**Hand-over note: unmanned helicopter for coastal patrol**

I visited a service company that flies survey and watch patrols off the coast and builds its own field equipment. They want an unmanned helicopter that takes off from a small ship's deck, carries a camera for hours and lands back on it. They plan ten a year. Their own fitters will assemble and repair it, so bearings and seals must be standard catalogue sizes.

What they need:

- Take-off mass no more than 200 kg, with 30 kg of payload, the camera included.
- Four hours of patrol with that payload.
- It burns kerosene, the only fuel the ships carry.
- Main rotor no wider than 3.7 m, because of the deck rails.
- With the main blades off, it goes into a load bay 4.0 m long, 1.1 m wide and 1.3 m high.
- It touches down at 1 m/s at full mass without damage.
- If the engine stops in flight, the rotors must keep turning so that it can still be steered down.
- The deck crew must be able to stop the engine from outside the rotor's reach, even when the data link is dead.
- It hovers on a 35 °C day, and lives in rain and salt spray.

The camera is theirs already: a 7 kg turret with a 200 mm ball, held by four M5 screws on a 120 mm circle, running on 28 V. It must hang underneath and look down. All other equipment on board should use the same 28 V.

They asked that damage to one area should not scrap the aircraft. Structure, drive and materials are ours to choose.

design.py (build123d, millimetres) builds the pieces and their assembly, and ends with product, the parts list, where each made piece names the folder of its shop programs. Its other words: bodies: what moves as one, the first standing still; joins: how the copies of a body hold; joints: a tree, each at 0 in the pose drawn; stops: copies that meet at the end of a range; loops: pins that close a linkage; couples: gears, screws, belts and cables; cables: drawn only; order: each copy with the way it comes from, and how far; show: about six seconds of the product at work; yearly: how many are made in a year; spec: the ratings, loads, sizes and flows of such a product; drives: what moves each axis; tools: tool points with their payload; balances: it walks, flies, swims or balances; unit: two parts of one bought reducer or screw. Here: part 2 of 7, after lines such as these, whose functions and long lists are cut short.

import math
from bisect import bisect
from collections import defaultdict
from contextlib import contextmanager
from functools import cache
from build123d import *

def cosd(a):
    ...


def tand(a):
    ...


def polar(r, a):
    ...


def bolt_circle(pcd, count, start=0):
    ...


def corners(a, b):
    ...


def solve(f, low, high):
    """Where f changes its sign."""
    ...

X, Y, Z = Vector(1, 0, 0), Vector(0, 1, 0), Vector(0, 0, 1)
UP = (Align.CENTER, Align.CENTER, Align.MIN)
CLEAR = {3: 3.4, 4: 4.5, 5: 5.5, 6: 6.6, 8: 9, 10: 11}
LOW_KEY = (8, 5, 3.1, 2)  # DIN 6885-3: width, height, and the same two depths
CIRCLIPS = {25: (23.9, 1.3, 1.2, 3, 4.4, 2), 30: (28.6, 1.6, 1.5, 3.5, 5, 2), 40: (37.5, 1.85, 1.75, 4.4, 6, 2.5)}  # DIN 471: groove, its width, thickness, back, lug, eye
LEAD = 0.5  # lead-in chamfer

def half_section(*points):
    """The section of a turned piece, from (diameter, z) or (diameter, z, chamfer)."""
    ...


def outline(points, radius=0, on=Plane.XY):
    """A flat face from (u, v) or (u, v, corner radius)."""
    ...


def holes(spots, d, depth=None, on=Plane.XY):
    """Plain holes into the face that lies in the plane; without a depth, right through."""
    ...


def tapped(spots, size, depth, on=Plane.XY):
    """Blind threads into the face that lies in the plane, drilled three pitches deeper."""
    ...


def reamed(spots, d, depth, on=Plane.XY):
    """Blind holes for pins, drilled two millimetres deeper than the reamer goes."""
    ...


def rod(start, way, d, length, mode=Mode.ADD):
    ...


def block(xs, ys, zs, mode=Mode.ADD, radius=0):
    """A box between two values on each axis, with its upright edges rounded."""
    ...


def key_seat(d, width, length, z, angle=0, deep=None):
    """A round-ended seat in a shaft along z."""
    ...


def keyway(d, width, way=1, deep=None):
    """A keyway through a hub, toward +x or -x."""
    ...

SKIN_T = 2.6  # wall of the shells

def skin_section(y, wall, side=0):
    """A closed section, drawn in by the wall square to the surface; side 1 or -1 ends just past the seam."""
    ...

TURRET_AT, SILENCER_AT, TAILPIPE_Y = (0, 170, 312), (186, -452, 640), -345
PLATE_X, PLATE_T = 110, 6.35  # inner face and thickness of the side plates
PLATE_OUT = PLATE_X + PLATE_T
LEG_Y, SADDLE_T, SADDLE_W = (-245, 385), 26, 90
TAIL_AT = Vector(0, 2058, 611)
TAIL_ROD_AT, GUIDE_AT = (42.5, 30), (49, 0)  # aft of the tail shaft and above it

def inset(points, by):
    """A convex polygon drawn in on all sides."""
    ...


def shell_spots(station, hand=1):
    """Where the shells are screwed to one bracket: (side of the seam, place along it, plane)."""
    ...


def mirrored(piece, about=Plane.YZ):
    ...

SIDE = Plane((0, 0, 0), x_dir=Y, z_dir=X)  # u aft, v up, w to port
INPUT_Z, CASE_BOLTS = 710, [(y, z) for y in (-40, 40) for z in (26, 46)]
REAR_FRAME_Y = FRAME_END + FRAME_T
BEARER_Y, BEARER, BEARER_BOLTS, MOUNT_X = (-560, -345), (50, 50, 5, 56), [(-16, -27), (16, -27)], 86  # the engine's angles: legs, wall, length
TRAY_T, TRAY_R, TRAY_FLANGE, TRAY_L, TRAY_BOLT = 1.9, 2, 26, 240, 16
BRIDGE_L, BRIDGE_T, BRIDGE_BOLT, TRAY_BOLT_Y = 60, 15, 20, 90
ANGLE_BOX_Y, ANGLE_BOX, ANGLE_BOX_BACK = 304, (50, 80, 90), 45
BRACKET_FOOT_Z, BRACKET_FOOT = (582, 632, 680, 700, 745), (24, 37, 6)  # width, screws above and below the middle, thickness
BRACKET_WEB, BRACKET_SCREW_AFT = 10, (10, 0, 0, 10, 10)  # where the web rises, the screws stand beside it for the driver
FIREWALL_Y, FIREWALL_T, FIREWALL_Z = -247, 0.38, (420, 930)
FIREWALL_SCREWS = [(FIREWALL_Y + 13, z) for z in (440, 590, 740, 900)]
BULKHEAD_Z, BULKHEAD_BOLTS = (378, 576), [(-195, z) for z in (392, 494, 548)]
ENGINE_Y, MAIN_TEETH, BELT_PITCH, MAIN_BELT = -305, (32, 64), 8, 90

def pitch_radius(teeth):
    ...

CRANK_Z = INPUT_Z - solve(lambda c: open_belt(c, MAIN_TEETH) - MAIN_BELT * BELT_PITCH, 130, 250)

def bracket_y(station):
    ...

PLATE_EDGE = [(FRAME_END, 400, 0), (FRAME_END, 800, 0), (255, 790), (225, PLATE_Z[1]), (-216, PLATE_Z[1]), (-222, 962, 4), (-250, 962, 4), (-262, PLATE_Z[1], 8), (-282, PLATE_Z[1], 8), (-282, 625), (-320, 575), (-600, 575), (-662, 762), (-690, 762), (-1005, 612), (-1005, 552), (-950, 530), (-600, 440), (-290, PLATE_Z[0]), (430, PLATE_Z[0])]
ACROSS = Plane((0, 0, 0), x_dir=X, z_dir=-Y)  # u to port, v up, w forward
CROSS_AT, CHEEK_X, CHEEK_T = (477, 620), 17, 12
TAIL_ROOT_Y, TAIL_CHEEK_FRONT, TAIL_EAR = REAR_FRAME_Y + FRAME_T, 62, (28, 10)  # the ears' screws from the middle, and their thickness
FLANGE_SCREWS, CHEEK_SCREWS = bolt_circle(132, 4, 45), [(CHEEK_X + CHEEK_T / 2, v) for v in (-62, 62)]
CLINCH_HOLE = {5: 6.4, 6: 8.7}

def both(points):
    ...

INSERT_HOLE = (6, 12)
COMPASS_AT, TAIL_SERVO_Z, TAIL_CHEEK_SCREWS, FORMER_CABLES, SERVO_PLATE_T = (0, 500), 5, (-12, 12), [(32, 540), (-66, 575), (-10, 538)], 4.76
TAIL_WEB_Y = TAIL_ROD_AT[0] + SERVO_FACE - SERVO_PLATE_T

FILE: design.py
@cache
def shell_bracket(station):
    """A strut from the side plate to the seam, with a boss behind each of the shells' screws."""
    (wide, screw, thick), aft = BRACKET_FOOT, BRACKET_SCREW_AFT[station]
    origin = Vector(PLATE_OUT, bracket_y(station), BRACKET_FOOT_Z[station])
    bosses = [(spot.origin - origin - spot.z_dir * SKIN_T, -spot.z_dir) for _, _, spot in shell_spots(station)]
    top, low = bosses[0][0] + bosses[0][1] * 17, sum((p + n * 17 for p, n in bosses[1:]), Vector()) / (len(bosses) - 1)
    web = [(1, -27), (low.X + 3, low.Z - 7), (top.X + 3, top.Z + 7), (1, 27)]
    with BuildPart() as part:
        extrude(outline([(u + aft / 2, v) for u, v in corners(wide / 2, screw + 8)], 6, SIDE), thick, dir=X)
        extrude(outline(web, on=ACROSS), BRACKET_WEB / 2, both=True)
        extrude(outline(inset(web, 11), 5, ACROSS), BRACKET_WEB / 2, both=True, mode=Mode.SUBTRACT)
        if len(bosses) > 2:
            a, b = [p + n * 17 for p, n in bosses[1:]]
            rod(a, b - a, 13, (b - a).length)
        for start, way in bosses:
            rod(start, way, 16, 25)
        for start, way in bosses:
            rod(start, way, *INSERT_HOLE, Mode.SUBTRACT)
        holes([(aft, s * screw) for s in (1, -1)], CLEAR[5], thick, SIDE.offset(thick))
    return part.part


def make_port_bracket(station):
    return shell_bracket(station)


def make_starboard_bracket(station):
    return mirrored(shell_bracket(station))


def channel(long, bolts):
    """Bent sheet between the side plates: its back on z = 0, its flanges down."""
    x, t, r = PLATE_X, TRAY_T, TRAY_R
    extrude(outline([(-x, -TRAY_FLANGE), (t - x, -TRAY_FLANGE), (t - x, -t, r), (x - t, -t, r), (x - t, -TRAY_FLANGE), (x, -TRAY_FLANGE), (x, 0, r + t), (-x, 0, r + t)], on=ACROSS.offset(long / 2)), long, dir=Y)
    holes([(s * bolts, -TRAY_BOLT) for s in (1, -1)], CLINCH_HOLE[5], on=SIDE)


PAYLOAD_BUFFERS, TURRET_SCREWS, PAYLOAD_T, SMALL_BUFFER_H = corners(84, 96), bolt_circle(120, 4, 45), 4.76, 20
CUSHION, CUSHION_PLATE, COMPUTER_LIFT = (24, 14, 10, 10), 1.6, 10  # across, neck, core and thickness of the rubber
COMPUTER_AT, COMPUTER, COMPUTER_LUGS = (0, 45), (130, 90, 52), corners(73, 28)
POWER_BOARD_AT, POWER_BOARD, BUS_BOARD_AT, BUS_BOARD = (0, -62), (140, 100), (-30, 60), (96, 100)
STANDOFF_HOLE, STANDOFF_H, BOARD_T = 4.2, 10, 1.6
ANGLE_BOX_SCREWS, TURRET_PLUGS, GROMMET = [(u - 10, v) for u, v in corners(25, 21)], [(-14, -11), (14, -11)], (8, 14, 17)
POWER_PLUGS = {name: (x, y) for y, names in ((-38, ("engine", "turret", "computer", "fan", "generator")), (38, ("bus", "link", "pump", "stop", "battery"))) for name, x in zip(names, (-48, -26, -4, 18, 46))} | {"remote": (46, 19)}
BUS_PLUGS = {"supply": (26, 0)} | {name: (x, y) for y, names in ((-34, ("swash 1", "swash 2", "swash 3", "throttle")), (34, ("oil", "engine", "computer", "tail"))) for name, x in zip(names, (-27, -9, 9, 27))}
# Both boards are lacquered, and stand under covers that shed rain and spray. Each lead leaves through a grommet of its own size; the air goes in and out underneath.
LEAD_D = {"engine": 8, "turret": 4, "computer": 6, "fan": 8, "generator": 8, "bus": 8, "link": 5, "pump": 5, "stop": 5, "battery": 8, "remote": 5}
BUS_LEAD_D = {"supply": 8, "swash 1": 6, "swash 2": 6, "swash 3": 6, "throttle": 5, "oil": 5, "engine": 5, "computer": 5, "tail": 6}
BOARDS = {"Power": (POWER_BOARD_AT, POWER_BOARD, POWER_PLUGS, LEAD_D), "Bus": (BUS_BOARD_AT, BUS_BOARD, BUS_PLUGS, BUS_LEAD_D)}
BOARD_COVER_H, BOARD_COVER_T, BOARD_COVER_ROOM, COVER_BORES = 42, 1.6, 3, sorted({*LEAD_D.values(), *BUS_LEAD_D.values()})


def cover_screws(size, at=(0, 0)):
    return [(at[0] + s * (size[0] / 2 + 12), at[1]) for s in (1, -1)]


def board_cover(kind):
    _, size, plugs, leads = BOARDS[kind]
    a, b = [v / 2 + BOARD_COVER_ROOM for v in size]
    t, reach = BOARD_COVER_T, cover_screws(size)[0][0]
    with BuildPart() as part:
        block((-a - t, a + t), (-b - t, b + t), (0, BOARD_COVER_H), radius=3 + t)
        fillet(part.edges().group_by(Axis.Z)[-1], 2)
        block((-reach - 7, reach + 7), (-9, 9), (0, 3), radius=5)
        block((-a, a), (-b, b), (0, BOARD_COVER_H - t), Mode.SUBTRACT, 3)
        block((12 - a, a - 12), (-b - t, b + t), (0, 3), Mode.SUBTRACT)
        holes(cover_screws(size), CLEAR[5])
        for name, spot in plugs.items():
            holes([spot], leads[name] + 4)
    return part.part


def make_power_cover():
    return board_cover("Power")


def make_bus_cover():
    return board_cover("Bus")


def board_screws(size, at=(0, 0)):
    return [(at[0] + u, at[1] + v) for u, v in corners(size[0] / 2 - 5, size[1] / 2 - 5)]


TRAY_HOLES = {"fore": [(CUSHION[1] + 0.2, PAYLOAD_BUFFERS), (CLEAR[4], [(COMPUTER_AT[0] + u, COMPUTER_AT[1] + v) for u, v in COMPUTER_LUGS]), (GROMMET[1], TURRET_PLUGS), (76, [COMPUTER_AT, (0, -68)])],
              "aft": [*[row for at, size, *_ in BOARDS.values() for row in ((STANDOFF_HOLE, board_screws(size, at)), (CLINCH_HOLE[5], cover_screws(size, at)), (76, [at]))], (52, [(70, 60)])]}
TRAY_SIZES = {"fore": (TRAY_L, TRAY_BOLT_Y), "aft": (TRAY_L, TRAY_BOLT_Y)}


def tray(kind):
    with BuildPart() as part:
        channel(*TRAY_SIZES[kind])
        for d, spots in TRAY_HOLES[kind]:
            holes(spots, d)
    return part.part


def make_fore_tray():
    return tray("fore")


def make_aft_tray():
    return tray("aft")


ANTENNA_AT, ANTENNA_POST = [(-78, 0), (78, 0)], (14, 176)  # on the bridge; the satellite antennas look up through the plastic cowl


def make_gearbox_bridge():
    with BuildPart() as part:
        block((-PLATE_X, PLATE_X), (-BRIDGE_L / 2, BRIDGE_L / 2), (0, BRIDGE_T))
        for xs in ((-67, -43), (-27, 7), (23, 67)):
            block(xs, (8 - BRIDGE_L / 2, BRIDGE_L / 2 - 8), (0, BRIDGE_T), Mode.SUBTRACT, 8)
        holes(ANGLE_BOX_SCREWS + ANTENNA_AT, CLEAR[6])
        for way in (X, -X):
            tapped([(0, s * BRIDGE_BOLT) for s in (1, -1)], 6, 14, Plane(way * PLATE_X + Z * BRIDGE_T / 2, x_dir=Z, z_dir=way))
    return part.part


def make_antenna_post():
    d, long = ANTENNA_POST
    with BuildPart() as part:
        revolve(half_section((0, 0), (d, 0, LEAD), (d, long, LEAD), (0, long)), Axis.Z)
        for end in (-Plane.XY, Plane.XY.offset(long)):
            tapped([(0, 0)], 6, 12, end)
    return part.part


def make_payload_plate():
    with BuildPart() as part:
        extrude(outline(corners(98, 110), 14), PAYLOAD_T, dir=Z)
        holes(PAYLOAD_BUFFERS, CLEAR[6])
        holes(TURRET_SCREWS, CLEAR[5])
        holes([(0, 0), (98, 0), (-98, 0), (0, 110), (0, -110)], 80)
    return part.part


# Three sheets close the engine bay; the belt, the gearbox and the tanks lie behind them. A silicone seal on their edge presses on the shells all round,
# and the slits beside the side plates and saddles are filled with firewall sealant.
FIREWALL_EDGE, FIREWALL_FLANGE, FIREWALL_R, HEADER_AT = [(180, 374), (246, 425), (322, 668), (310, 853), (145, 947)], 24, 1, (215, 800)
CLUTCH_HOLE = 80
FUEL_HOSE, SLEEVED_HOSE, OIL_HOSE, JET_HOSE, VENT_HOSE = 13, 16, 16, 9, 14  # outside, for bores of 8, 8, 10, 5 and 10
FIREWALL_PASSES = {"fuel": (96, 720, SLEEVED_HOSE), "generator": (88, 620, 8), "fan": (92, 650, 8), "oil out": (-96, 720, OIL_HOSE), "throttle": (-96, 684, 5), "can": (-94, 662, 5), "loom": (-90, 640, 8), "oil in": (-90, 612, OIL_HOSE),
                   "starter": (-40, 450, 12)}
EDGE_SEAL_T, EDGE_SEAL_SQUEEZE, EDGE_SEAL_INSIDE = 4, 1, [(80, 354), (100, 372), (150, 372), (176, 383), (238, 431), (313, 669), (301, 848), (140, 941), (122, 958), (104, 958), (100, 968), (48, 981)]


def firewall_points():
    x, (low, high) = PLATE_OUT + FIREWALL_R + FIREWALL_T, FIREWALL_Z
    return [(x, low, 0), (x + 1, low, 0), (x + 1, 353, 2), *FIREWALL_EDGE, (x + 1, 966, 2), (x + 1, high, 0), (x, high, 0)]


def centre_firewall_points():
    x, (low, high) = PLATE_X - FIREWALL_R - FIREWALL_T, FIREWALL_Z
    half = [(82, 345, 4), (82, low - 6, 2), (x - 1, low - 6, 2), (x - 1, low, 0), (x, low, 0), (x, high, 0), (x - 1, high, 0), (x - 1, 974, 4), (50, 990, 30)]
    return half + both(half)[1][::-1]


def centre_firewall_holes():
    return [(CLUTCH_HOLE, [(0, CRANK_Z)])] + [(bore + 3, [(x, z)]) for x, z, bore in FIREWALL_PASSES.values()]


def firewall_flange(x, way):
    """It runs aft along a face of a side plate; way: toward the sheet."""
    t, r = FIREWALL_T, FIREWALL_R
    bend = [(0, FIREWALL_FLANGE, 0), (t, FIREWALL_FLANGE, 0), (t, t, r), (r + t, t, 0), (r + t, 0, 0), (0, 0, r + t)]
    extrude(outline([(x + way * u, v, radius) for u, v, radius in bend], on=Plane.XY.offset(FIREWALL_Z[0])), FIREWALL_Z[1] - FIREWALL_Z[0], dir=Z)
    holes([(y - FIREWALL_Y, z) for y, z in FIREWALL_SCREWS], CLEAR[5], on=SIDE)


def make_centre_firewall():
    with BuildPart() as part:
        extrude(outline(centre_firewall_points(), on=ACROSS), FIREWALL_T, dir=Y)
        for s in (1, -1):
            firewall_flange(s * PLATE_X, -s)
        for d, spots in centre_firewall_holes():
            holes(spots, d, on=ACROSS)
    return part.part


def make_port_firewall():
    with BuildPart() as part:
        extrude(outline(firewall_points(), 12, ACROSS), FIREWALL_T, dir=Y)
        firewall_flange(PLATE_OUT, 1)
        holes([(HEADER_AT[0] + s * 20, HEADER_AT[1]) for s in (1, -1)], CLEAR[5], on=ACROSS)
    return part.part


def make_starboard_firewall():
    return mirrored(make_port_firewall())


def edge_seal(keel):
    """The saddles part it into an arch and a short strip across the keel."""
    front, across = (FIREWALL_T - EDGE_SEAL_T) / 2, PLATE_X - SADDLE_T if keel else PLATE_X
    skin = Face(skin_section(FIREWALL_Y, SKIN_T - EDGE_SEAL_SQUEEZE)).moved(Pos(0, front - FIREWALL_Y, 0))
    with BuildPart() as part:
        extrude(skin, EDGE_SEAL_T, dir=Y)
        extrude(outline(EDGE_SEAL_INSIDE + both(EDGE_SEAL_INSIDE)[1][::-1], on=ACROSS), EDGE_SEAL_T, both=True, mode=Mode.SUBTRACT)
        block((-across, across), (-EDGE_SEAL_T, EDGE_SEAL_T), (0, FIREWALL_Z[0]), Mode.INTERSECT if keel else Mode.SUBTRACT)
        for points, radius in ((centre_firewall_points(), 0), *[(side, 12) for side in both(firewall_points())]):
            extrude(outline(points, radius, ACROSS), FIREWALL_T, dir=Y, mode=Mode.SUBTRACT)
        for s in (1, -1):
            extrude(outline(PLATE_EDGE, 12, SIDE.offset(s * PLATE_X)).moved(Pos(0, -FIREWALL_Y, 0)), PLATE_T, dir=X * s, mode=Mode.SUBTRACT)
    return part.part


def make_firewall_seal():
    return edge_seal(False)


def make_keel_seal():
    return edge_seal(True)


# ---------------------------------------------------------------- fuel and exhaust
PAD_D, PAD_T, PADS = 30, 6, [(-150, 494), (150, 494), (-69, 700), (69, 700)]
TANK_X, TANK_L, TANK_WALL, TANK_R = PLATE_OUT + PAD_T, 440, 3, 22
TANK_SECTION = [(TANK_X, 425), (240, 425), (310, 668), (300, 846), (178, 900), (165, 790), (TANK_X, 735)]
FILLER_AT, FILLER_D, OUTLET_AT, OUTLET_D = (239, 873), 40, (180, 425), 14
# A probe in each tank reads the level. The flight computer warns at 15 %, and shuts the refuelling valve at 95 %; 10 l/min through the vents would raise only 0.03 bar.
SENDER_AT, SENDER_D, SENDER_L, SENDER_PLUG = (200, 70), 20, 420, 22
FILLER_WAY = Vector(TANK_SECTION[4][1] - TANK_SECTION[3][1], 0, TANK_SECTION[3][0] - TANK_SECTION[4][0]).normalized()
STRAP = (25, 0.8)


def offset_section(points, by):
    """A polygon, concave corners too, drawn in on all sides; it runs anticlockwise."""
    spots = [Vector(*p) for p in points]
    left = [Z.cross(q - p).normalized() for p, q in zip(spots, spots[1:] + spots[:1])]
    return [tuple(p + (left[k - 1] + left[k]) * (by / (1 + left[k - 1].dot(left[k]))))[:2] for k, p in enumerate(spots)]


def tank_body(wall=0):
    radii = [TANK_R + 20 + wall if k == 5 else TANK_R - wall for k in range(len(TANK_SECTION))]
    with BuildPart() as body:
        extrude(outline([(*p, r) for p, r in zip(offset_section(TANK_SECTION, wall), radii)], on=ACROSS), TANK_L / 2 - wall, both=True)
        ends = body.edges().group_by(Axis.Y)
        fillet(ends[0] + ends[-1], TANK_R - 4 - wall)
    return body.part


def make_tank():
    outside, room = tank_body(), tank_body(TANK_WALL)
    with BuildPart() as part:
        add(outside)
        add(room, mode=Mode.SUBTRACT)
        rod(Vector(FILLER_AT[0], 0, FILLER_AT[1]) - FILLER_WAY * 8, FILLER_WAY, FILLER_D, 16, Mode.SUBTRACT)
        rod((OUTLET_AT[0], 0, OUTLET_AT[1] - 8), Z, OUTLET_D, 16, Mode.SUBTRACT)
        rod((*SENDER_AT, OUTLET_AT[1] - 8), Z, SENDER_D, 16, Mode.SUBTRACT)
    return part.part


SILENCER_D, SILENCER_WALL, SILENCER_L, SILENCER_END_T, WRAP_T = 110, 1, 290, 1.21, 6
HEADER_D, TAILPIPE_D, PIPE_WALL, PORT_X, PORT_SCREWS, PORT_FLANGE_T = 42, 38, 1.5, 80, 33, 6.35
PORT_GASKET_T = 1.5  # as tightened
HEADER_L, TAILPIPE_L = SILENCER_AT[0] - PORT_X - PORT_GASKET_T - 30, 265
BAFFLE_AT, BAFFLE_HOLES = 55, bolt_circle(70, 8)


def make_silencer_shell():
    with BuildPart() as part:
        revolve(half_section((SILENCER_D - 2 * SILENCER_WALL, -SILENCER_L / 2), (SILENCER_D, -SILENCER_L / 2), (SILENCER_D, SILENCER_L / 2), (SILENCER_D - 2 * SILENCER_WALL, SILENCER_L / 2)), Axis.Z)
        rod((0, 0, 0), -X, HEADER_D + 0.2, SILENCER_D, Mode.SUBTRACT)
        rod((0, 0, TAILPIPE_Y - SILENCER_AT[1]), Y, TAILPIPE_D + 0.2, SILENCER_D, Mode.SUBTRACT)
    return part.part


def make_silencer_end():
    with BuildPart() as part:
        Cylinder(SILENCER_D / 2, SILENCER_END_T, align=UP)
    return part.part


def make_baffle():
    with BuildPart() as part:
        Cylinder(SILENCER_D / 2 - SILENCER_WALL - 0.1, SILENCER_END_T, align=UP)
        holes(BAFFLE_HOLES, 16)
    return part.part


def pipe(d, long):
    with BuildPart() as part:
        Cylinder(d / 2, long, align=UP)
        holes([(0, 0)], d - 2 * PIPE_WALL)
    return part.part


def make_header_pipe():
    return pipe(HEADER_D, HEADER_L - PORT_FLANGE_T)


def make_tailpipe():
    return pipe(TAILPIPE_D, TAILPIPE_L)


def port_plate(thick):
    with BuildPart() as part:
        extrude(outline(corners(PORT_SCREWS + 11, 28), 14), thick, dir=Z)
        holes([(0, 0)], HEADER_D - 2 * PIPE_WALL)
        holes([(s * PORT_SCREWS, 0) for s in (1, -1)], CLEAR[8])
    return part.part


def make_exhaust_flange():
    return port_plate(PORT_FLANGE_T)


def make_exhaust_gasket():
    return port_plate(PORT_GASKET_T)


SILENCER_STAY = (24, 3.04)


def make_silencer_stay():
    """From the tailpipe to the engine's foot, so that the silencer does not hang on its header alone."""
    (wide, thick), reach = SILENCER_STAY, SILENCER_AT[0] - MOUNT_X
    with BuildPart() as part:
        extrude(outline([(-wide / 2, -wide / 2, wide / 2), (reach - 5, -wide / 2), (reach - 5, wide / 2), (-wide / 2, wide / 2, wide / 2)]), thick, dir=Z)
        holes([(0, 0)], CLEAR[8])
        holes([(reach, 0)], TAILPIPE_D + 0.2)
    return part.part


FAN_PEGS = [(POWER_PLUGS["fan"][0] + s * 8, POWER_PLUGS["fan"][1] - 2.1) for s in (1, -1)]  # Molex Mega-Fit, 4 poles
SUPPLY_PEGS = [(POWER_PLUGS[name][0] + s * 10.87, POWER_PLUGS[name][1] - 2.38) for name in ("generator", "battery") for s in (1, -1)]  # Molex Mega-Fit, 6 poles


def circuit_board(size, pegs=()):
    with BuildPart() as part:
        extrude(outline(corners(size[0] / 2, size[1] / 2)), BOARD_T, dir=Z)
        holes(board_screws(size), 3.2)
        for spot in pegs:
            holes([spot], 3)
    return part.part


def make_power_board():
    return circuit_board(POWER_BOARD, FAN_PEGS + SUPPLY_PEGS)


def make_bus_board():
    return circuit_board(BUS_BOARD)


# ---------------------------------------------------------------- main gearbox
# Heights are from the apex of the bevel set; along a cartridge they are from the case's end face.
# The sump holds 1 l up to the sight glass; it is filled through the breather's hole, and topped up once the pump has filled the hoses (0.25 l).
# The pump sends 3 l/min through the cooler in the radiator (1 kW) to two jets: 2.4 l/min onto the input pinion as its teeth go into mesh,
# and 0.6 l/min above the upper mast bearing, whose rollers pass it down to the lower one.
PRESS, SLIDE, SEAT = 0.02, 0.04, 0.01  # interference and play of the reamed and turned fits; interference of a ball bearing's ring
CUP_SHRINK, RING_LEAD = 0.08, 1.5  # the cups stay tight in the hot aluminium; depth of the 30 degree lead-in for an O-ring
OIL_JET, OIL_IN, OIL_LEVEL = (-74, -6), (158, 144), (60, -18)  # y and z in the starboard wall; angle and height on the tower; y and z in the port wall
OIL_SPOT, OIL_WAY = (17, 44), 2.5  # the spot face on the tower and its distance from the axis; the drilling from the port to the bearing
CASE_FLAT, CASE_BORE, CASE_TOP, CASE_SHELF, CASE_WALL = 52, 190, 58, 16, 8
TROUGH, TROUGH_FLOOR = (38, 87), -38
SUMP, SUMP_WALL, SUMP_FLANGE, SUMP_BOSS = (35, 87, 58), 3.5, 5, (22, 5)  # half the width and length inside, and the depth outside
SUMP_SCREWS, DRAIN_AT, SUCTION_Z = corners(44, 33) + corners(44, 98), (0, -40), 13 - SUMP[2]
SUMP_Z, SUMP_RIM = TROUGH_FLOOR - CASE_WALL, (CASE_FLAT - 2, 105)
LID_PINS, LID_PIN = bolt_circle(205, 2), (6, 20)  # they hold the crown wheel's axis to 0.02 when the housing is refitted
LID_SLOT = (7, LID_PIN[0] + SLIDE)  # the port pin has a reamed hole in the housing, the starboard one a slot that points to it
LID_SCREWS, LID_TOP, TOWER_D, TOWER_TOP = bolt_circle(205, 6, 30), 68, 90, 156
RETAINER_SCREWS, RETAINER_T, SLEEVE_SCREWS = bolt_circle(79, 6), 6.35, bolt_circle(70, 4, 45)
PICKUPS, BREATHER = [polar(57, a) for a in (60, 180)], polar(57, 300)
MAST_D, MAST_SEAT, MAST_BEARING, MAST_BEARING_Z, MAST_SEAL_Z, MAST_HOLLOW = 35, 40, 68, (CASE_TOP, 140), 147, (17, 190)
TAPER_W, TAPER_SEAT = {32008: 19, 32006: 17}, 0.03  # the cones turn under load: their seats are n6
SHIM_T, CARTRIDGE_SHIM_T = LEAD, 0.46  # chosen at assembly: they set the bearings' preload and the gears' backlash
CROWN_BORE, CROWN_Z, CROWN_KEY_Z, MAST_FOOT = 36, (18, CASE_TOP), 38, 5
HUB_Z, SWASH_Z, DRIVER_Z = 1118, 915, 993
MAST_TOP, MAST_FLATS, TEETER_PIN, DRIVER_PIN = HUB_Z - INPUT_Z + 26, 29.9, 20, 6
SERVO_ANGLES, SERVO_AT, SERVO_FEET = (90, 210, 330), (63, 104), [(55, 42), (76, 42)]
STAY_ANGLE, STAY_FEET = 270, (69, 81)
CARTRIDGE_D, BARREL_D, CARTRIDGE_L, CARTRIDGE_FLANGE, PINION_BEARING, PINION_CUPS = 72, 73, 56, 8, 55, (9, 33)
CARTRIDGE_SCREWS, COVER_SCREWS, BULKHEAD_SCREWS, COVER_T = bolt_circle(84, 4, 45), bolt_circle(64, 4), bolt_circle(63, 4, 45), 10
PINION_BORE, PINION_Z, PINION_KEY_Z = 22, (-43.5, -8), -25.5
# Three freewheels of 138 N m take the engine's 124. Their rings are pressed on, which alone holds 250 N m; the key would bear it at 120 MPa.
SPRAG_Z, SPRAG, SPRAGS, SPRAG_KEY = 76, (30, 62, 16), 3, 45
SPRAG_L, SEAL_LAND, COUPLING_Z, COUPLING_KEY_Z = SPRAGS * SPRAG[2], 35, 70, 82.5
SEAL_W, LID_RING, SPIGOT_RING, COVER_RING = 7, (186, 2.5, 54), (68, 2.5, -6.5), (52, 2, -2.7)  # O-rings: bore, cord, place


def swung(point, angle):
    return tuple(Vector(*point).rotate(Axis.Z, angle))[:2]


def ring_groove(d, ring):
    """The corners of an O-ring's groove in a spigot, rising."""
    bore, cord, z = ring
    half = {2: 2.65, 2.5: 3.15}[cord] / 2
    return [(d, z - half), (bore, z - half), (bore, z + half), (d, z + half)]


def ring_lead(d, on):
    add(on.location * Solid.revolve(half_section((0, 0), (d + 2 * RING_LEAD * tand(30), 0), (d, -RING_LEAD), (0, -RING_LEAD)), 360, Axis.Z), mode=Mode.SUBTRACT)


def make_gear_case():
    a, b, bottom = PLATE_X, CASE_FLAT, TROUGH_FLOOR - CASE_WALL
    with BuildPart() as part:
        extrude(outline([(a, -b), (a, b), (b, a), (-b, a), (-a, b), (-a, -b), (-b, -a), (b, -a)], on=Plane.XY.offset(CASE_TOP)), CASE_TOP - CASE_SHELF + CASE_WALL, dir=-Z)
        block((2 - b, b - 2), (-a, a), (bottom, CASE_SHELF))
        holes([(0, 0)], CASE_BORE, CASE_TOP - CASE_SHELF, Plane.XY.offset(CASE_TOP))
        ring_lead(CASE_BORE, Plane.XY.offset(CASE_TOP))
        extrude(outline(corners(*TROUGH), 12, Plane.XY.offset(TROUGH_FLOOR)), CASE_TOP, dir=Z, mode=Mode.SUBTRACT)
        extrude(outline(corners(*SUMP[:2]), 12, Plane.XY.offset(bottom)), CASE_WALL, dir=Z, mode=Mode.SUBTRACT)
        for way in (Y, -Y):
            end = Plane(way * a, x_dir=Z, z_dir=way)
            holes([(0, 0)], CARTRIDGE_D, 36, end)
            ring_lead(CARTRIDGE_D, end)
            tapped(CARTRIDGE_SCREWS, 6, 14, end)
        for way in (X, -X):
            tapped([(z, y) for y, z in CASE_BOLTS], 8, 14, Plane(way * a, x_dir=Z, z_dir=way))
        tapped(LID_SCREWS, 6, 12, Plane.XY.offset(CASE_TOP))
        reamed(LID_PINS, LID_PIN[0] - PRESS, LID_PIN[1] / 2, Plane.XY.offset(CASE_TOP))
        tapped(SUMP_SCREWS, 5, 9.5, -Plane.XY.offset(bottom))
        rod((2 - b, *OIL_JET), X, 12, b - TROUGH[0], Mode.SUBTRACT)  # M12 x 1.5
        holes([OIL_LEVEL], 16, b - TROUGH[0], SIDE.offset(b - 2))  # M16 x 1.5
    return part.part


def make_sump():
    (a, b, deep), (boss, high) = SUMP, SUMP_BOSS
    with BuildPart() as part:
        extrude(outline(corners(*SUMP_RIM), 6), SUMP_FLANGE, dir=-Z)
        extrude(outline(corners(a + SUMP_WALL, b + SUMP_WALL), 12 + SUMP_WALL), deep, dir=-Z)
        rod((*DRAIN_AT, -deep), -Z, boss, high)
        room = [(-a, -b, 12), (a, -b, 12), (a, b, 12), (boss / 2 + 4, b, 8), (boss / 2 - 2, b - high, 4), (2 - boss / 2, b - high, 4), (-boss / 2 - 4, b, 8), (-a, b, 12)]
        extrude(outline(room), deep - SUMP_WALL, dir=-Z, mode=Mode.SUBTRACT)
        holes(SUMP_SCREWS, CLEAR[5])
        holes([DRAIN_AT], 12)  # M12 x 1.5
        rod((0, b + SUMP_WALL, SUCTION_Z), -Y, 12, SUMP_WALL + high + 2, Mode.SUBTRACT)  # M12 x 1.5
    return part.part


def make_mast_housing():
    (low, high), spigot = MAST_BEARING_Z, CASE_BORE - 0.2
    with BuildPart() as part:
        revolve(half_section((218, low, LEAD), (218, LID_TOP, 1), (TOWER_D, LID_TOP, 2), (TOWER_D, TOWER_TOP, 1), (52, TOWER_TOP, LEAD), (52, MAST_SEAL_Z), (42, MAST_SEAL_Z), (42, high + 5.5), (58, high + 5.5), (58, high + SHIM_T),
                             (MAST_BEARING - CUP_SHRINK, high + SHIM_T), (MAST_BEARING - CUP_SHRINK, low, 1), (93, low), (93, 52), (176, 52), (176, 50), (spigot, 50, 1), *ring_groove(spigot, LID_RING), (spigot, low)), Axis.Z)
        holes(LID_SCREWS, CLEAR[6])
        holes([*PICKUPS, BREATHER], 12)  # M12 x 1 and M12 x 1.5
        holes([LID_PINS[0]], LID_PIN[0] + SEAT)
        with BuildSketch(Plane.XY.offset(low)), Locations(LID_PINS[1]):
            SlotOverall(*LID_SLOT)
        extrude(amount=LID_TOP - low, mode=Mode.SUBTRACT)
        port = Plane((*polar(OIL_SPOT[1], OIL_IN[0]), OIL_IN[1]), z_dir=(*polar(1, OIL_IN[0]), 0))
        rod(port.origin, port.z_dir, OIL_SPOT[0], 3, Mode.SUBTRACT)
        add(port.location * Solid.revolve(half_section((0, 0), (8, 0), (8, -7), (7, -7), (7, -9), (OIL_WAY, -10.35), (OIL_WAY, -17), (0, -17)), 360, Axis.Z), mode=Mode.SUBTRACT)  # M8 x 1
        feet = [swung(p, a) for a in SERVO_ANGLES for p in SERVO_FEET] + [polar(r, STAY_ANGLE) for r in STAY_FEET]
        tapped(feet, 5, 9.5, Plane.XY.offset(LID_TOP))
        tapped(SLEEVE_SCREWS, 5, 9.5, Plane.XY.offset(TOWER_TOP))
        tapped(RETAINER_SCREWS, 5, 12, -Plane.XY.offset(low))
    return part.part


def flat_ring(bore, outside, thick, screws, size):
    with BuildPart() as part:
        Cylinder(outside / 2, thick, align=UP)
        holes([(0, 0)], bore)
        if screws:
            holes(screws, CLEAR[size])
    return part.part


def make_cup_retainer():
    return flat_ring(59, TOWER_D, RETAINER_T, RETAINER_SCREWS, 5)


MAST_THREAD = (MAST_FOOT, CROWN_Z[0] - 2.65)


def make_mast():
    low, high, w, seat = *MAST_BEARING_Z, TAPER_W[32008], MAST_SEAT + TAPER_SEAT
    hub = HUB_Z - INPUT_Z
    with BuildPart() as part:
        revolve(half_section((0, MAST_HOLLOW[1]), MAST_HOLLOW, (MAST_HOLLOW[0], MAST_FOOT), (MAST_D, MAST_FOOT, 1.2), (MAST_D, MAST_THREAD[1]), (32.7, MAST_THREAD[1]), (32.7, CROWN_Z[0] + LEAD), (CROWN_BORE, CROWN_Z[0] + LEAD, LEAD), (CROWN_BORE, low + LEAD),
                             (seat, low + LEAD, LEAD), (seat, low + w), (46, low + w, LEAD), (46, high - w, LEAD), (seat, high - w), (seat, high, LEAD), (MAST_D, high), (MAST_D, MAST_TOP, 2), (0, MAST_TOP)), Axis.Z)
        for s in (1, -1):
            key_seat(CROWN_BORE, 10, 32, CROWN_KEY_Z, 90 - 90 * s)
            block((s * MAST_FLATS / 2, s * MAST_D), (-MAST_D, MAST_D), (hub - 49, MAST_TOP), Mode.SUBTRACT)
        holes([(0, hub)], TEETER_PIN - PRESS, on=SIDE)
        holes([(0, DRIVER_Z - INPUT_Z)], DRIVER_PIN - PRESS, on=SIDE)
        rod((0, 0, hub), Z, 6, MAST_TOP - hub, Mode.SUBTRACT)  # M6, locks the pin
    return part.part


def make_cartridge():
    d, bore = CARTRIDGE_D - SLIDE, PINION_BEARING - CUP_SHRINK
    with BuildPart() as part:
        revolve(half_section((bore, -12, LEAD), (d, -12, 1), *ring_groove(d, SPIGOT_RING), (d, CARTRIDGE_SHIM_T), (96, CARTRIDGE_SHIM_T, LEAD), (96, CARTRIDGE_FLANGE, LEAD), (BARREL_D, CARTRIDGE_FLANGE), (BARREL_D, CARTRIDGE_L, LEAD),
                             (bore, CARTRIDGE_L, LEAD), (bore, PINION_CUPS[1]), (48, PINION_CUPS[1]), (48, PINION_CUPS[0]), (bore, PINION_CUPS[0])), Axis.Z)
        holes(CARTRIDGE_SCREWS, CLEAR[6])
        tapped(COVER_SCREWS, 5, 12, Plane.XY.offset(CARTRIDGE_L))
    return part.part


def make_cartridge_shim():
    return flat_ring(CARTRIDGE_D + 0.4, 96, CARTRIDGE_SHIM_T, CARTRIDGE_SCREWS, 6)


def make_seal_cover():
    d = PINION_BEARING - CUP_SHRINK - SLIDE
    with BuildPart() as part:
        revolve(half_section((40, -5.5), (d, -5.5, LEAD), *ring_groove(d, COVER_RING), (d, 0), (BARREL_D, 0, LEAD), (BARREL_D, COVER_T, LEAD), (47, COVER_T, LEAD), (47, COVER_T - SEAL_W), (40, COVER_T - SEAL_W)), Axis.Z)
        holes(COVER_SCREWS, CLEAR[5])
        holes(BULKHEAD_SCREWS, 5)  # M5
    return part.part


def pinion_shaft(shoulder, *end):
    first, step, collar = PINION_Z[0] + 1, PINION_Z[1] + LEAD, PINION_CUPS[1] + TAPER_W[32006]
    revolve(half_section((0, first), (PINION_BORE + PRESS, first, LEAD), (PINION_BORE + PRESS, step), (30 + TAPER_SEAT, step, LEAD), (30 + TAPER_SEAT, collar), (SEAL_LAND, collar, LEAD), (SEAL_LAND, shoulder, 1), *end), Axis.Z)
    for angle in (0, 180):
        key_seat(PINION_BORE, 6, 28, PINION_KEY_Z, angle)
    tapped([(0, 0)], 10, 20, -Plane.XY.offset(first))


def clipped_end(d, seat, z):
    """The end of a shaft beyond a ring's face at z, with the groove for its circlip."""
    groove, wide = CIRCLIPS[d][:2]
    return [(seat, z), (groove, z), (groove, z + wide), (d - 0.2, z + wide), (d - 0.2, z + wide + 3, LEAD)]


def make_input_shaft():
    seat = SPRAG[0] + PRESS
    end = clipped_end(SPRAG[0], seat, SPRAG_Z + SPRAG_L)
    with BuildPart() as part:
        pinion_shaft(SPRAG_Z, (seat, SPRAG_Z), *end, (0, end[-1][1]))
        key_seat(SPRAG[0], 8, SPRAG_KEY, SPRAG_Z + SPRAG_L / 2, deep=LOW_KEY[2])
    return part.part


def make_takeoff_shaft():
    with BuildPart() as part:
        pinion_shaft(COUPLING_Z, (20, COUPLING_Z), (20, COUPLING_Z + 28, LEAD), (0, COUPLING_Z + 28))
        key_seat(20, 6, 16, COUPLING_KEY_Z)
    return part.part


# ---------------------------------------------------------------- belts and pulleys, HTD 8M
BELT_LAND, BELT_BACK, GROOVE_D, GROOVE_SUNK, TOOTH_TIP_R = 0.686, 1.554, 5.2, 0.85, 0.8
MAIN_PULLEY_Z, MAIN_PULLEY_W, MAIN_BELT_W, MAIN_WEB, MAIN_WEB_HOLES = 74, 54, 50, 8, bolt_circle(114, 6)
MAIN_RIM, MAIN_HUB, SPRAG_GRIP, SPRAG_KEYWAY = 148, 80, 0.04, (2.5, 4.5)  # the outer key's depth in the freewheels and in the hub
SPRAG_SEAT, SPRAG_LIP, SPRAG_SCREWS = SPRAG_Z - MAIN_PULLEY_Z, 54, bolt_circle(71, 4, 45)
MAIN_HUB_TOP = SPRAG_SEAT + SPRAG_L
CLUTCH_SPIGOT, CLUTCH_SCREWS, GUIDE_RING_T = 40, bolt_circle(56, 6), 1.9
SMALL_TEETH, LARGE_TEETH, PULLEY_W, TAIL_BELT_W, FLANGE_L, SHAFT_D = 24, 36, 22, 20, 6, 15
SHORT_BELT, LONG_BELT, SHORT_BELT_X = 73, 426, 43  # teeth
IDLER_D, IDLER_L, IDLER_Y, IDLER_SLOT = 80, 28, {"short": 392, "long": 560}, (8.5, 8)  # on the belts' backs, and a third larger than the small pulleys
TAIL_BLADE_ANGLE = 125  # of the upper blade, from aft over the top


def pulley_d(teeth):
    return 2 * (pitch_radius(teeth) - BELT_LAND)


def toothed_outline(teeth):
    """Round grooves that run into the lands with rounded tips."""
    r, groove, reach = pulley_d(teeth) / 2, GROOVE_D / 2, GROOVE_D / 2 + TOOTH_TIP_R
    g, t = r - GROOVE_SUNK, r - TOOTH_TIP_R
    a = math.degrees(math.acos((g * g + t * t - reach * reach) / (2 * g * t)))
    land, centre = Vector(*polar(r, a)), Vector(*polar(t, a))
    flank = centre + (Vector(g, 0) - centre) * (TOOTH_TIP_R / reach)
    tip = [flank, centre + (land + flank - centre * 2).normalized() * TOOTH_TIP_R, land]
    other = [Vector(p.X, -p.Y) for p in tip[::-1]]
    arcs = [other, [other[-1], Vector(g - groove, 0), flank], tip, [land, Vector(*polar(r, 180 / teeth)), Vector(*polar(r, 360 / teeth - a))]]
    return Face(Wire([Edge.make_three_point_arc(*[p.rotate(Axis.Z, 360 * k / teeth) for p in arc]) for k in range(teeth) for arc in arcs]))


def toothed_rim(teeth, wide, bore):
    extrude(toothed_outline(teeth), wide, dir=Z)
    revolve(half_section((0, 0), (bore + 2 * LEAD, 0), (bore, LEAD), (bore, wide - LEAD), (bore + 2 * LEAD, wide), (0, wide)), Axis.Z, mode=Mode.SUBTRACT)


def make_main_pulley():
    w = MAIN_PULLEY_W
    with BuildPart() as part:
        toothed_rim(MAIN_TEETH[1], w, SPRAG_LIP)
        rod((0, 0, SPRAG_SEAT), Z, SPRAG[1] - SPRAG_GRIP, w, Mode.SUBTRACT)
        block((0, SPRAG[1] / 2 + SPRAG_KEYWAY[1]), (-4, 4), (0, w), Mode.SUBTRACT)
        rod((0, 0, MAIN_HUB_TOP), Z, MAIN_RIM, w, Mode.SUBTRACT)
        for face, web in ((0, (w - MAIN_WEB) / 2), (w, (w + MAIN_WEB) / 2)):
            revolve(half_section((MAIN_HUB, face), (MAIN_RIM, face), (MAIN_RIM, web), (MAIN_HUB, web)), Axis.Z, mode=Mode.SUBTRACT)
        holes(MAIN_WEB_HOLES, 25)
        tapped(SPRAG_SCREWS, 4, 10, Plane.XY.offset(MAIN_HUB_TOP))
    return part.part


def make_freewheel_ring():
    """Keeps the pulley on its freewheels when the warm hub lets go of them."""
    return flat_ring(SPRAG_LIP, MAIN_HUB + 2, GUIDE_RING_T, SPRAG_SCREWS, 4)


def make_engine_pulley():
    with BuildPart() as part:
        toothed_rim(MAIN_TEETH[0], MAIN_PULLEY_W, CLUTCH_SPIGOT)
        holes(CLUTCH_SCREWS, CLEAR[5])
    return part.part


def make_guide_ring():
    return flat_ring(CLUTCH_SPIGOT + 0.3, 92, GUIDE_RING_T, CLUTCH_SCREWS, 5)


def make_small_pulley():
    with BuildPart() as part:
        toothed_rim(SMALL_TEETH, PULLEY_W, SHAFT_D + PRESS)
        keyway(SHAFT_D, 5)
    return part.part


def make_large_pulley():
    with BuildPart() as part:
        toothed_rim(LARGE_TEETH, PULLEY_W, SHAFT_D + PRESS)
        keyway(SHAFT_D, 5)
        holes(bolt_circle(52, 6, 30), 20)
    return part.part


def pulley_flange(d):
    return turned((SHAFT_D + 0.1, 0), (d, 0, 0.8), (d, 2), (20, 2), (20, FLANGE_L), (SHAFT_D + 0.1, FLANGE_L))


def make_pulley_flange():
    return pulley_flange(68)


def make_large_flange():
    return pulley_flange(100)


CRANK_WASHER = (10.5, 38, 5)


def make_crank_washer():
    return sleeve(*CRANK_WASHER, LEAD)


# The belt's centres are held by steel and aluminium, not by the engine's rubber: a journal on the engine's pulley runs in a self-aligning bearing, and a jack
# bolt spreads its housing from the input cartridge until the belt pulls 2.4 kN. The mounts are left 0.25 kN of that, and the crank tilts 0.02 degrees.
PULLEY_Y = -PLATE_X - MAIN_PULLEY_Z - MAIN_PULLEY_W
BULKHEAD_Y, JOURNAL_Y = -PLATE_X - CARTRIDGE_L - COVER_T, PULLEY_Y + MAIN_PULLEY_W + GUIDE_RING_T
JOURNAL_BEARING, JOURNAL_FLANGE, JOURNAL_SEAT, JOURNAL_BORE = (25, 52, 18), (68, 4), 12, 16
BELT_STAY_T, BELT_STAY_EAR, BELT_STAY_SCREWS, BELT_STAY_SLOT, BELT_STAY_TOP = 26, 12, corners(60, 14), 4, 76
JACK_Y, JACK_BOLT = JOURNAL_Y + JOURNAL_SEAT + JOURNAL_BEARING[2] / 2, (8, 60)


def make_pulley_journal():
    (across, thick), d, spigot = JOURNAL_FLANGE, JOURNAL_BEARING[0], CLUTCH_SPIGOT - SLIDE
    end = clipped_end(d, d + SEAT, JOURNAL_SEAT + JOURNAL_BEARING[2])
    with BuildPart() as part:
        revolve(half_section((JOURNAL_BORE, -1), (34, -1), (34, -7), (spigot, -7, LEAD), (spigot, 0), (across, 0, LEAD), (across, thick, LEAD), (31, thick, 1), (31, JOURNAL_SEAT, LEAD), (d + SEAT, JOURNAL_SEAT), *end, (JOURNAL_BORE, end[-1][1])), Axis.Z)
        holes(CLUTCH_SCREWS, CLEAR[5])
    return part.part


def make_belt_stay():
    """It stands on two ears on the bulkhead, over the heads of the journal's screws; the bearing floats in it."""
    u, v = BELT_STAY_SCREWS[2]
    ears, neck = outline(corners(u + 8, v + 10), 6), outline([(-9, 0), (9, 0), (9, BELT_STAY_TOP), (-9, BELT_STAY_TOP)])
    with BuildPart() as part:
        extrude(star(JOURNAL_BEARING[1] + 14, [neck], 8), BELT_STAY_T, dir=Z)
        extrude(star(JOURNAL_BEARING[1] + 14, [neck, ears], 8), BELT_STAY_EAR, dir=Z)
        block((-38, 38), (-42, 42), (0, JOURNAL_Y + JOURNAL_SEAT - BULKHEAD_Y - 1), Mode.SUBTRACT)
        holes([(0, 0)], JOURNAL_BEARING[1] + SEAT)
        for spot in BELT_STAY_SCREWS:
            extrude(outline([(spot[0] + a, spot[1] + b) for a, b in corners(CLEAR[6] / 2, CLEAR[6] / 2 + BELT_STAY_SLOT)], CLEAR[6] / 2), BELT_STAY_EAR, dir=Z, mode=Mode.SUBTRACT)
        tapped([(0, JACK_Y - BULKHEAD_Y)], JACK_BOLT[0], 22, Plane((0, BELT_STAY_TOP, 0), x_dir=-X, z_dir=Y))
    return part.part


# The bulkhead carries the gearbox sideways, from the input cartridge down to the front saddles. The engine's pulley comes out through it when the belt is changed.
BULKHEAD_T, BULKHEAD_R, BULKHEAD_FLANGE, PULLEY_HOLE = 2.28, 2.5, 28, 96


def bulkhead_points():
    x, (low, high) = PLATE_X - BULKHEAD_R - BULKHEAD_T, BULKHEAD_Z
    half = [(x, low, 0), (x, high, 0), (70, high, 8), (42, INPUT_Z + 42, 30)]
    return half + both(half)[1][::-1]


def bulkhead_holes():
    return [(PULLEY_HOLE, [(0, CRANK_Z)]), (SEAL_LAND + 7, [(0, INPUT_Z)]), (10, [(u, INPUT_Z + v) for u, v in COVER_SCREWS]), (CLEAR[5], [(u, INPUT_Z + v) for u, v in BULKHEAD_SCREWS]),
            (CLINCH_HOLE[6], [(u, CRANK_Z + v) for u, v in BELT_STAY_SCREWS]), (44, [(0, 636)]), (74, [(s * 48, 442) for s in (1, -1)])]


def make_bulkhead():
    t, r = BULKHEAD_T, BULKHEAD_R
    bend = [(0, BULKHEAD_FLANGE, 0), (t, BULKHEAD_FLANGE, 0), (t, t, r), (r + t, t, 0), (r + t, 0, 0), (0, 0, r + t)]
    with BuildPart() as part:
        extrude(outline(bulkhead_points(), on=ACROSS), t, dir=-Y)
        for d, spots in bulkhead_holes():
            holes(spots, d, on=ACROSS)
        for s in (1, -1):
            extrude(outline([(s * (PLATE_X - u), -v, radius) for u, v, radius in bend], on=Plane.XY.offset(BULKHEAD_Z[0])), BULKHEAD_Z[1] - BULKHEAD_Z[0], dir=Z)
        holes([(y - BULKHEAD_Y, z) for y, z in BULKHEAD_BOLTS], CLINCH_HOLE[5], on=SIDE)
    return part.part


def wrap(wheels):
    """A band that runs anticlockwise round wheels (u, v, radius), those with a negative radius lying outside it.
    For each wheel: the angle where the band comes on, the angle that it wraps, and the straight run after it."""
    leave, runs = [], []
    for (u, v, r), (p, q, s) in zip(wheels, wheels[1:] + wheels[:1]):
        d = math.dist((u, v), (p, q))
        leave.append(math.degrees(math.atan2(q - v, p - u) - math.acos((r - s) / d)))
        runs.append(math.sqrt(d * d - (r - s) ** 2))
    return [(leave[k - 1], (leave[k] - leave[k - 1]) % math.copysign(360, wheel[2]), runs[k]) for k, wheel in enumerate(wheels)]


def band_lengths(wheels):
    return [r * math.radians(turn) + run for (_, _, r), (_, turn, run) in zip(wheels, wrap(wheels))]


def band_point(wheels, s, out):
    s %= sum(band_lengths(wheels))
    for (u, v, r), (start, turn, run), length in zip(wheels, wrap(wheels), band_lengths(wheels)):
        if s <= length:
            angle = start + math.degrees(min(s, length - run) / r)
            return Vector(u, v) + Vector(*polar(r + out, angle)) + Vector(*polar(max(s - length + run, 0), angle + 90))
        s -= length


def band_wire(wheels, out):
    arcs = [[Vector(u, v) + Vector(*polar(r + out, start + turn * t)) for t in (0, 0.5, 1)] for (u, v, r), (start, turn, _) in zip(wheels, wrap(wheels))]
    return Wire([e for arc, after in zip(arcs, arcs[1:] + arcs[:1]) for e in (Edge.make_three_point_arc(*arc), Edge.make_line(arc[2], after[0]))])


def tensioned(first, last, kind, teeth):
    """The wheels of a belt, with its idler set down on the slack run until the belt is taut."""
    def wheels(z):
        return [first, (IDLER_Y[kind], z, -IDLER_D / 2 - BELT_BACK), last]

    clear = first[1] + first[2] + (last[1] + last[2] - first[1] - first[2]) * (IDLER_Y[kind] - first[0]) / (last[0] - first[0]) + IDLER_D / 2
    return wheels(solve(lambda z: sum(band_lengths(wheels(z))) - teeth * BELT_PITCH, clear - 30, clear - 2))


def first_tooth(wheels, angle):
    """Where along the belt a tooth lies, if the first wheel has a groove at this angle."""
    return math.radians(angle - wrap(wheels)[0][0]) * wheels[0][2]


def last_groove(wheels, angle):
    """The angle of a groove of the last wheel that goes with it."""
    return wrap(wheels)[-1][0] + math.degrees((first_tooth(wheels, angle) - sum(band_lengths(wheels)[:-1])) % BELT_PITCH / wheels[-1][2])


MAIN_WHEELS = [(0, CRANK_Z, pitch_radius(MAIN_TEETH[0])), (0, INPUT_Z, pitch_radius(MAIN_TEETH[1]))]
LONG_WHEELS = tensioned((TAIL_AT.Y, TAIL_AT.Z, pitch_radius(SMALL_TEETH)), (*CROSS_AT, pitch_radius(LARGE_TEETH)), "long", LONG_BELT)
SHORT_WHEELS = tensioned((*CROSS_AT, pitch_radius(SMALL_TEETH)), (ANGLE_BOX_Y, INPUT_Z, pitch_radius(SMALL_TEETH)), "short", SHORT_BELT)
CROSS_ANGLE = last_groove(LONG_WHEELS, TAIL_BLADE_ANGLE)
IDLERS = {"long": LONG_WHEELS[1][:2], "short": SHORT_WHEELS[1][:2]}


def toothed_belt(wheels, angle, teeth, wide):
    tooth = [(-2.55, 0.03 - BELT_LAND), (-1, -3.55), (1, -3.55), (2.55, 0.03 - BELT_LAND)]
    inside = [band_point(wheels, first_tooth(wheels, angle) + k * BELT_PITCH + s, out) for k in range(teeth) for s, out in tooth]
    with BuildPart() as part:
        extrude(Face(band_wire(wheels, BELT_BACK), [Wire.make_polygon(inside)]).moved(Pos(0, 0, -wide / 2)), wide, dir=Z, clean=False)
    return part.part


def make_main_belt():
    return toothed_belt(MAIN_WHEELS, 0, MAIN_BELT, MAIN_BELT_W)


def make_long_belt():
    return toothed_belt(LONG_WHEELS, TAIL_BLADE_ANGLE, LONG_BELT, TAIL_BELT_W)


def make_short_belt():
    return toothed_belt(SHORT_WHEELS, CROSS_ANGLE, SHORT_BELT, TAIL_BELT_W)


# ---------------------------------------------------------------- cross shaft and tail shaft
SHAFT_BEARING = (SHAFT_D, 32, 9)
STACK_END, TAIL_HUB_X, TAIL_HUB_D, TAIL_HUB_PIN, GUIDE_PIN = CHEEK_X + SHAFT_BEARING[2], 140, 32, 6, (6, 80)
# The tail rotor teeters on a pin, so that no flapping moment reaches its spindles; at rest it lies on a rubber ring.
TAIL_TEETER, TAIL_HUB_T, TAIL_HUB_SLOT, TAIL_FLATS, TAIL_PIN_L, TAIL_BUSH = 7, 20, (14, 18), 11.9, 28, (TAIL_HUB_PIN + SLIDE, 8, 8, 12, 1)
BUMPER, BUMPER_WASHER_T, SLEEVE_PIN, SLEEVE_PIN_X = (22, 8), 2, (4, 20), 110.3
BUMPER_X = TAIL_HUB_X + TAIL_HUB_T / 2 / cosd(TAIL_TEETER) + BUMPER[0] / 2 * tand(TAIL_TEETER)
CROSS_END = SHORT_BELT_X + PULLEY_W / 2 + FLANGE_L


def idler_slot(kind):
    return IDLERS[kind][0] - CROSS_AT[0], round(IDLERS[kind][1] - CROSS_AT[1])


def cheek_bore():
    holes([(0, 0)], 27)
    rod((0, 0, 0), Z, SHAFT_BEARING[1] - SEAT, SHAFT_BEARING[2], Mode.SUBTRACT)


CHEEK_BACK = REAR_FRAME_Y - CROSS_AT[0]
CHEEK_BOLTS = [(CHEEK_BACK - 32, -66), (CHEEK_BACK - 16, -12)]  # the starboard cheek hangs on these, and comes off for the belt


def cross_cheek(kinds):
    back, top, low = CHEEK_BACK, 22, -80
    (long_u, long_v), (short_u, short_v) = idler_slot("long"), idler_slot("short")
    front = [(10, 32, 30), (short_u + 22, short_v + top, 10), (short_u - 15, short_v + top, 5), (short_u - 15, short_v - 20, 10), (-24, -24, 24)] if "short" in kinds else [(-24, 18, 20), (-24, -24, 20)]
    with BuildPart() as part:
        extrude(outline([(back, low), (back, long_v + top), (long_u - 20, long_v + top, 10), *front, (back - 44, low, 10)]), CHEEK_T, dir=Z)
        extrude(outline([(30, -22), (back - 34, -54), (back - 34, 14), (30, 14)], 8), CHEEK_T, dir=Z, mode=Mode.SUBTRACT)
        cheek_bore()
        holes(CHEEK_BOLTS, 6.1)
        for u, v in map(idler_slot, kinds):
            extrude(outline([(u + a, v + b) for a, b in corners(IDLER_SLOT[0] / 2, IDLER_SLOT[0] / 2 + IDLER_SLOT[1])], IDLER_SLOT[0] / 2), CHEEK_T, dir=Z, mode=Mode.SUBTRACT)
            rod((u, v, CHEEK_T / 2), Y, 5, top, Mode.SUBTRACT)  # M5 jack screw
        if "short" in kinds:
            tapped([(TAIL_AT.Z + v - CROSS_AT[1], CHEEK_T / 2) for _, v in CHEEK_SCREWS], 6, 18, SIDE.offset(back))
    return part.part


def make_port_cheek():
    return cross_cheek(("long", "short"))


def make_starboard_cheek():
    return mirrored(cross_cheek(("long",)), Plane.XY)


def make_cross_shaft():
    with BuildPart() as part:
        revolve(half_section((0, -STACK_END), (SHAFT_D, -STACK_END, LEAD), (SHAFT_D, CROSS_END - LEAD, LEAD), (0, CROSS_END - LEAD)), Axis.Z)
        for z in (0, SHORT_BELT_X):
            key_seat(SHAFT_D, 5, 20, z)
        for end in (-Plane.XY.offset(-STACK_END), Plane.XY.offset(CROSS_END - LEAD)):
            tapped([(0, 0)], 6, 12, end)
    return part.part


def tail_cheek(guide):
    front, (screw, thick) = -TAIL_CHEEK_FRONT, TAIL_EAR
    half = [(TAIL_WEB_Y, 20, 0), (front + thick, 20, 3.5), (front + thick, screw + 6, 1), (front, screw + 6, 0)]
    with BuildPart() as part:
        extrude(outline(half + [(u, -v, r) for u, v, r in half[::-1]]), CHEEK_T, dir=Z)
        cheek_bore()
        holes([(s * screw, CHEEK_T / 2) for s in (1, -1)], CLEAR[5], on=SIDE)
        tapped([(v, CHEEK_T / 2) for v in TAIL_CHEEK_SCREWS], 5, 13, SIDE.offset(TAIL_WEB_Y))
        if guide:
            holes([GUIDE_AT], GUIDE_PIN[0] - PRESS)
    return part.part


def make_port_tail_cheek():
    return tail_cheek(True)


def make_starboard_tail_cheek():
    return mirrored(tail_cheek(False), Plane.XY)


def make_tail_shaft():
    first, last = LEAD - STACK_END, BUMPER_X + BUMPER[1]
    with BuildPart() as part:
        revolve(half_section((0, first), (SHAFT_D, first, LEAD), (SHAFT_D, STACK_END), (20, STACK_END), (20, STACK_END + 4, LEAD), (SHAFT_D, STACK_END + 4), (SHAFT_D, last, LEAD), (0, last)), Axis.Z)
        key_seat(SHAFT_D, 5, 20, 0)
        for s in (1, -1):
            block((-SHAFT_D, SHAFT_D), (s * TAIL_FLATS / 2, s * SHAFT_D), (TAIL_HUB_X - TAIL_HUB_T / 2 - 1.5, last), Mode.SUBTRACT)
        holes([(0, TAIL_HUB_X)], TAIL_HUB_PIN - PRESS, on=Plane.XZ)
        holes([(0, SLEEVE_PIN_X)], SLEEVE_PIN[0] - PRESS, on=Plane.XZ)
        rod((0, 0, TAIL_HUB_X), Z, 6, last - TAIL_HUB_X, Mode.SUBTRACT)  # M6, locks the pin
        tapped([(0, 0)], 6, 12, -Plane.XY.offset(first))
    return part.part


def make_tail_bumper():
    return flat_ring(SHAFT_D + 0.3, *BUMPER, [], 0)


# ---------------------------------------------------------------- swashplate, scissors and rods
SWASH_LIFT, SWASH_BALL, SWASH_BEARING, SWASH_BEARING_Z = 12, (40, 68, 40, 24, 60), (80, 100, 10), 2  # the ball: bore, outside, two widths, sphere
SLEEVE_FLANGE, CIRCLIP = 5, CIRCLIPS[SWASH_BALL[0]]
STAR_Z, RING_Z, RING_D, SWASH_RETAINER_T = (-20, -8), (-1, 12), 114, 1.9
INNER_SCREWS, OUTER_SCREWS = bolt_circle(74, 6), bolt_circle(107, 6, 15)
ARM_L, ARM_T, ARM_SQUARE = 25, 8, 8
SERVO_TRAVEL, SWASH_TILT = (-65, 47), 10.5  # full cyclic pitch at any collective from -2 to 13 degrees; the tilt that one servo alone can give
BALL_OFF, BALL_W, ROD_END_L, ROD_IN = 7.5, 9, 30, 10  # from a ball to the face that carries it; the rod end's width, length and thread in use
SERVO_BALL, PITCH_BALL, SCISSOR_BALL = (SERVO_AT[0] + ARM_L, -14), (67.5, 6), 70
SCISSOR_L, SCISSOR_W, SCISSOR_END, FORK_GAP, LUG_W, KNUCKLE_L, LINK_PIN = 64, 20, 5.5, 10.1, 10, 16, 5
LINK_L, DRIVER_R, DRIVER_H, STAY_AT = KNUCKLE_L + ROD_END_L, 34, 14, (54, 45)
SERVO_BRACKET, SERVO_BRACKET_U = (40, 60, 4, 68), 78
HORN_R = 65
PITCH_ROD_L = math.hypot(PITCH_BALL[0] - HORN_R, HUB_Z - SWASH_Z - PITCH_BALL[1]) - 2 * ROD_END_L
TEETER, UNDERSLING, HUB_TALL, STOP_D, STOP_T = 9, 12, 66, 60, 8  # the teeter stops lie beyond the cyclic pitch of 8 degrees
STOP_Z = HUB_Z - (UNDERSLING + HUB_TALL / 2) / cosd(TEETER) - STOP_D / 2 * tand(TEETER)


def make_guide_sleeve():
    d, low, high = SWASH_BALL[0] - SLIDE, *[SWASH_Z - INPUT_Z + s * (SWASH_LIFT + SWASH_BALL[2] / 2) for s in (-1, 1)]
    flange = TOWER_TOP + SLEEVE_FLANGE
    with BuildPart() as part:
        revolve(half_section((35.8, TOWER_TOP - 2), (52 - SLIDE, TOWER_TOP - 2, LEAD), (52 - SLIDE, TOWER_TOP), (82, TOWER_TOP, LEAD), (82, flange, LEAD), (46, flange), (46, low), (d, low),
                             (d, high), (CIRCLIP[0], high), (CIRCLIP[0], high + CIRCLIP[1]), (d, high + CIRCLIP[1]), (d, high + 6, LEAD), (35.8, high + 6)), Axis.Z)
        holes(SLEEVE_SCREWS, CLEAR[5])
    return part.part


def lug(angle, ball, root):
    """A lug that stands beside a ball, whose bolt lies square to the radius."""
    return outline([(*swung(p[:2], angle), p[2]) for p in ((root, BALL_OFF, 0), (ball + 7, BALL_OFF, 1), (ball + 7, BALL_OFF + LUG_W, 3), (root, BALL_OFF + 22, 0))])


def lug_hole(angle, ball, z):
    rod((*swung((ball, 0), angle), z), (*polar(1, angle + 90), 0), 6, 34, Mode.SUBTRACT)  # M6


def star(d, lugs, radius):
    with BuildSketch(mode=Mode.PRIVATE) as plan:
        Circle(d / 2)
        add(lugs)
        fillet([v for v in plan.vertices() if abs(math.hypot(v.X, v.Y) - d / 2) < 1e-3 and sum(any(v.distance_to(w) < 1e-3 for w in e.vertices()) for e in plan.edges().filter_by(GeomType.LINE))], radius)
    return plan.sketch


def make_fixed_ring():
    balls, seat, z = [(a, SERVO_BALL[0]) for a in SERVO_ANGLES] + [(STAY_ANGLE, SCISSOR_BALL)], SWASH_BEARING[0] + SEAT, SWASH_BEARING_Z
    top = SWASH_BALL[3] / 2
    with BuildPart() as part:
        extrude(Pos(0, 0, STAR_Z[0]) * star(92, [lug(a, r, 30) for a, r in balls], 6), STAR_Z[1] - STAR_Z[0], dir=Z)
        revolve(half_section((0, STAR_Z[1]), (84, STAR_Z[1]), (84, z), (seat, z), (seat, top, LEAD), (0, top)), Axis.Z)
        holes([(0, 0)], 62)
        rod((0, 0, -top), Z, SWASH_BALL[1], 2 * top, Mode.SUBTRACT)
        tapped(INNER_SCREWS, 3, 8, Plane.XY.offset(top))
        for a, r in balls:
            lug_hole(a, r, SERVO_BALL[1])
    return part.part


def make_turning_ring():
    pad = PITCH_BALL[0] - BALL_OFF
    pads = [outline([(s * 50, -22), (s * pad, -7, 3), (s * pad, 7, 3), (s * 50, 22)]) for s in (1, -1)]
    with BuildPart() as part:
        extrude(Pos(0, 0, RING_Z[0]) * star(RING_D, [lug(90, SCISSOR_BALL, 44), *pads], 4), RING_Z[1] - RING_Z[0], dir=Z)
        holes([(0, 0)], 95)
        rod((0, 0, SWASH_BEARING_Z), Z, *SWASH_BEARING[1:], Mode.SUBTRACT)
        tapped(OUTER_SCREWS, 3, 8, Plane.XY.offset(RING_Z[1]))
        holes([(0, PITCH_BALL[1])], 6, on=SIDE)  # M6
        lug_hole(90, SCISSOR_BALL, PITCH_BALL[1])
    return part.part


def make_inner_retainer():
    return flat_ring(63, 85, SWASH_RETAINER_T, INNER_SCREWS, 3)


def make_outer_retainer():
    return flat_ring(95, RING_D + 2, SWASH_RETAINER_T, OUTER_SCREWS, 3)
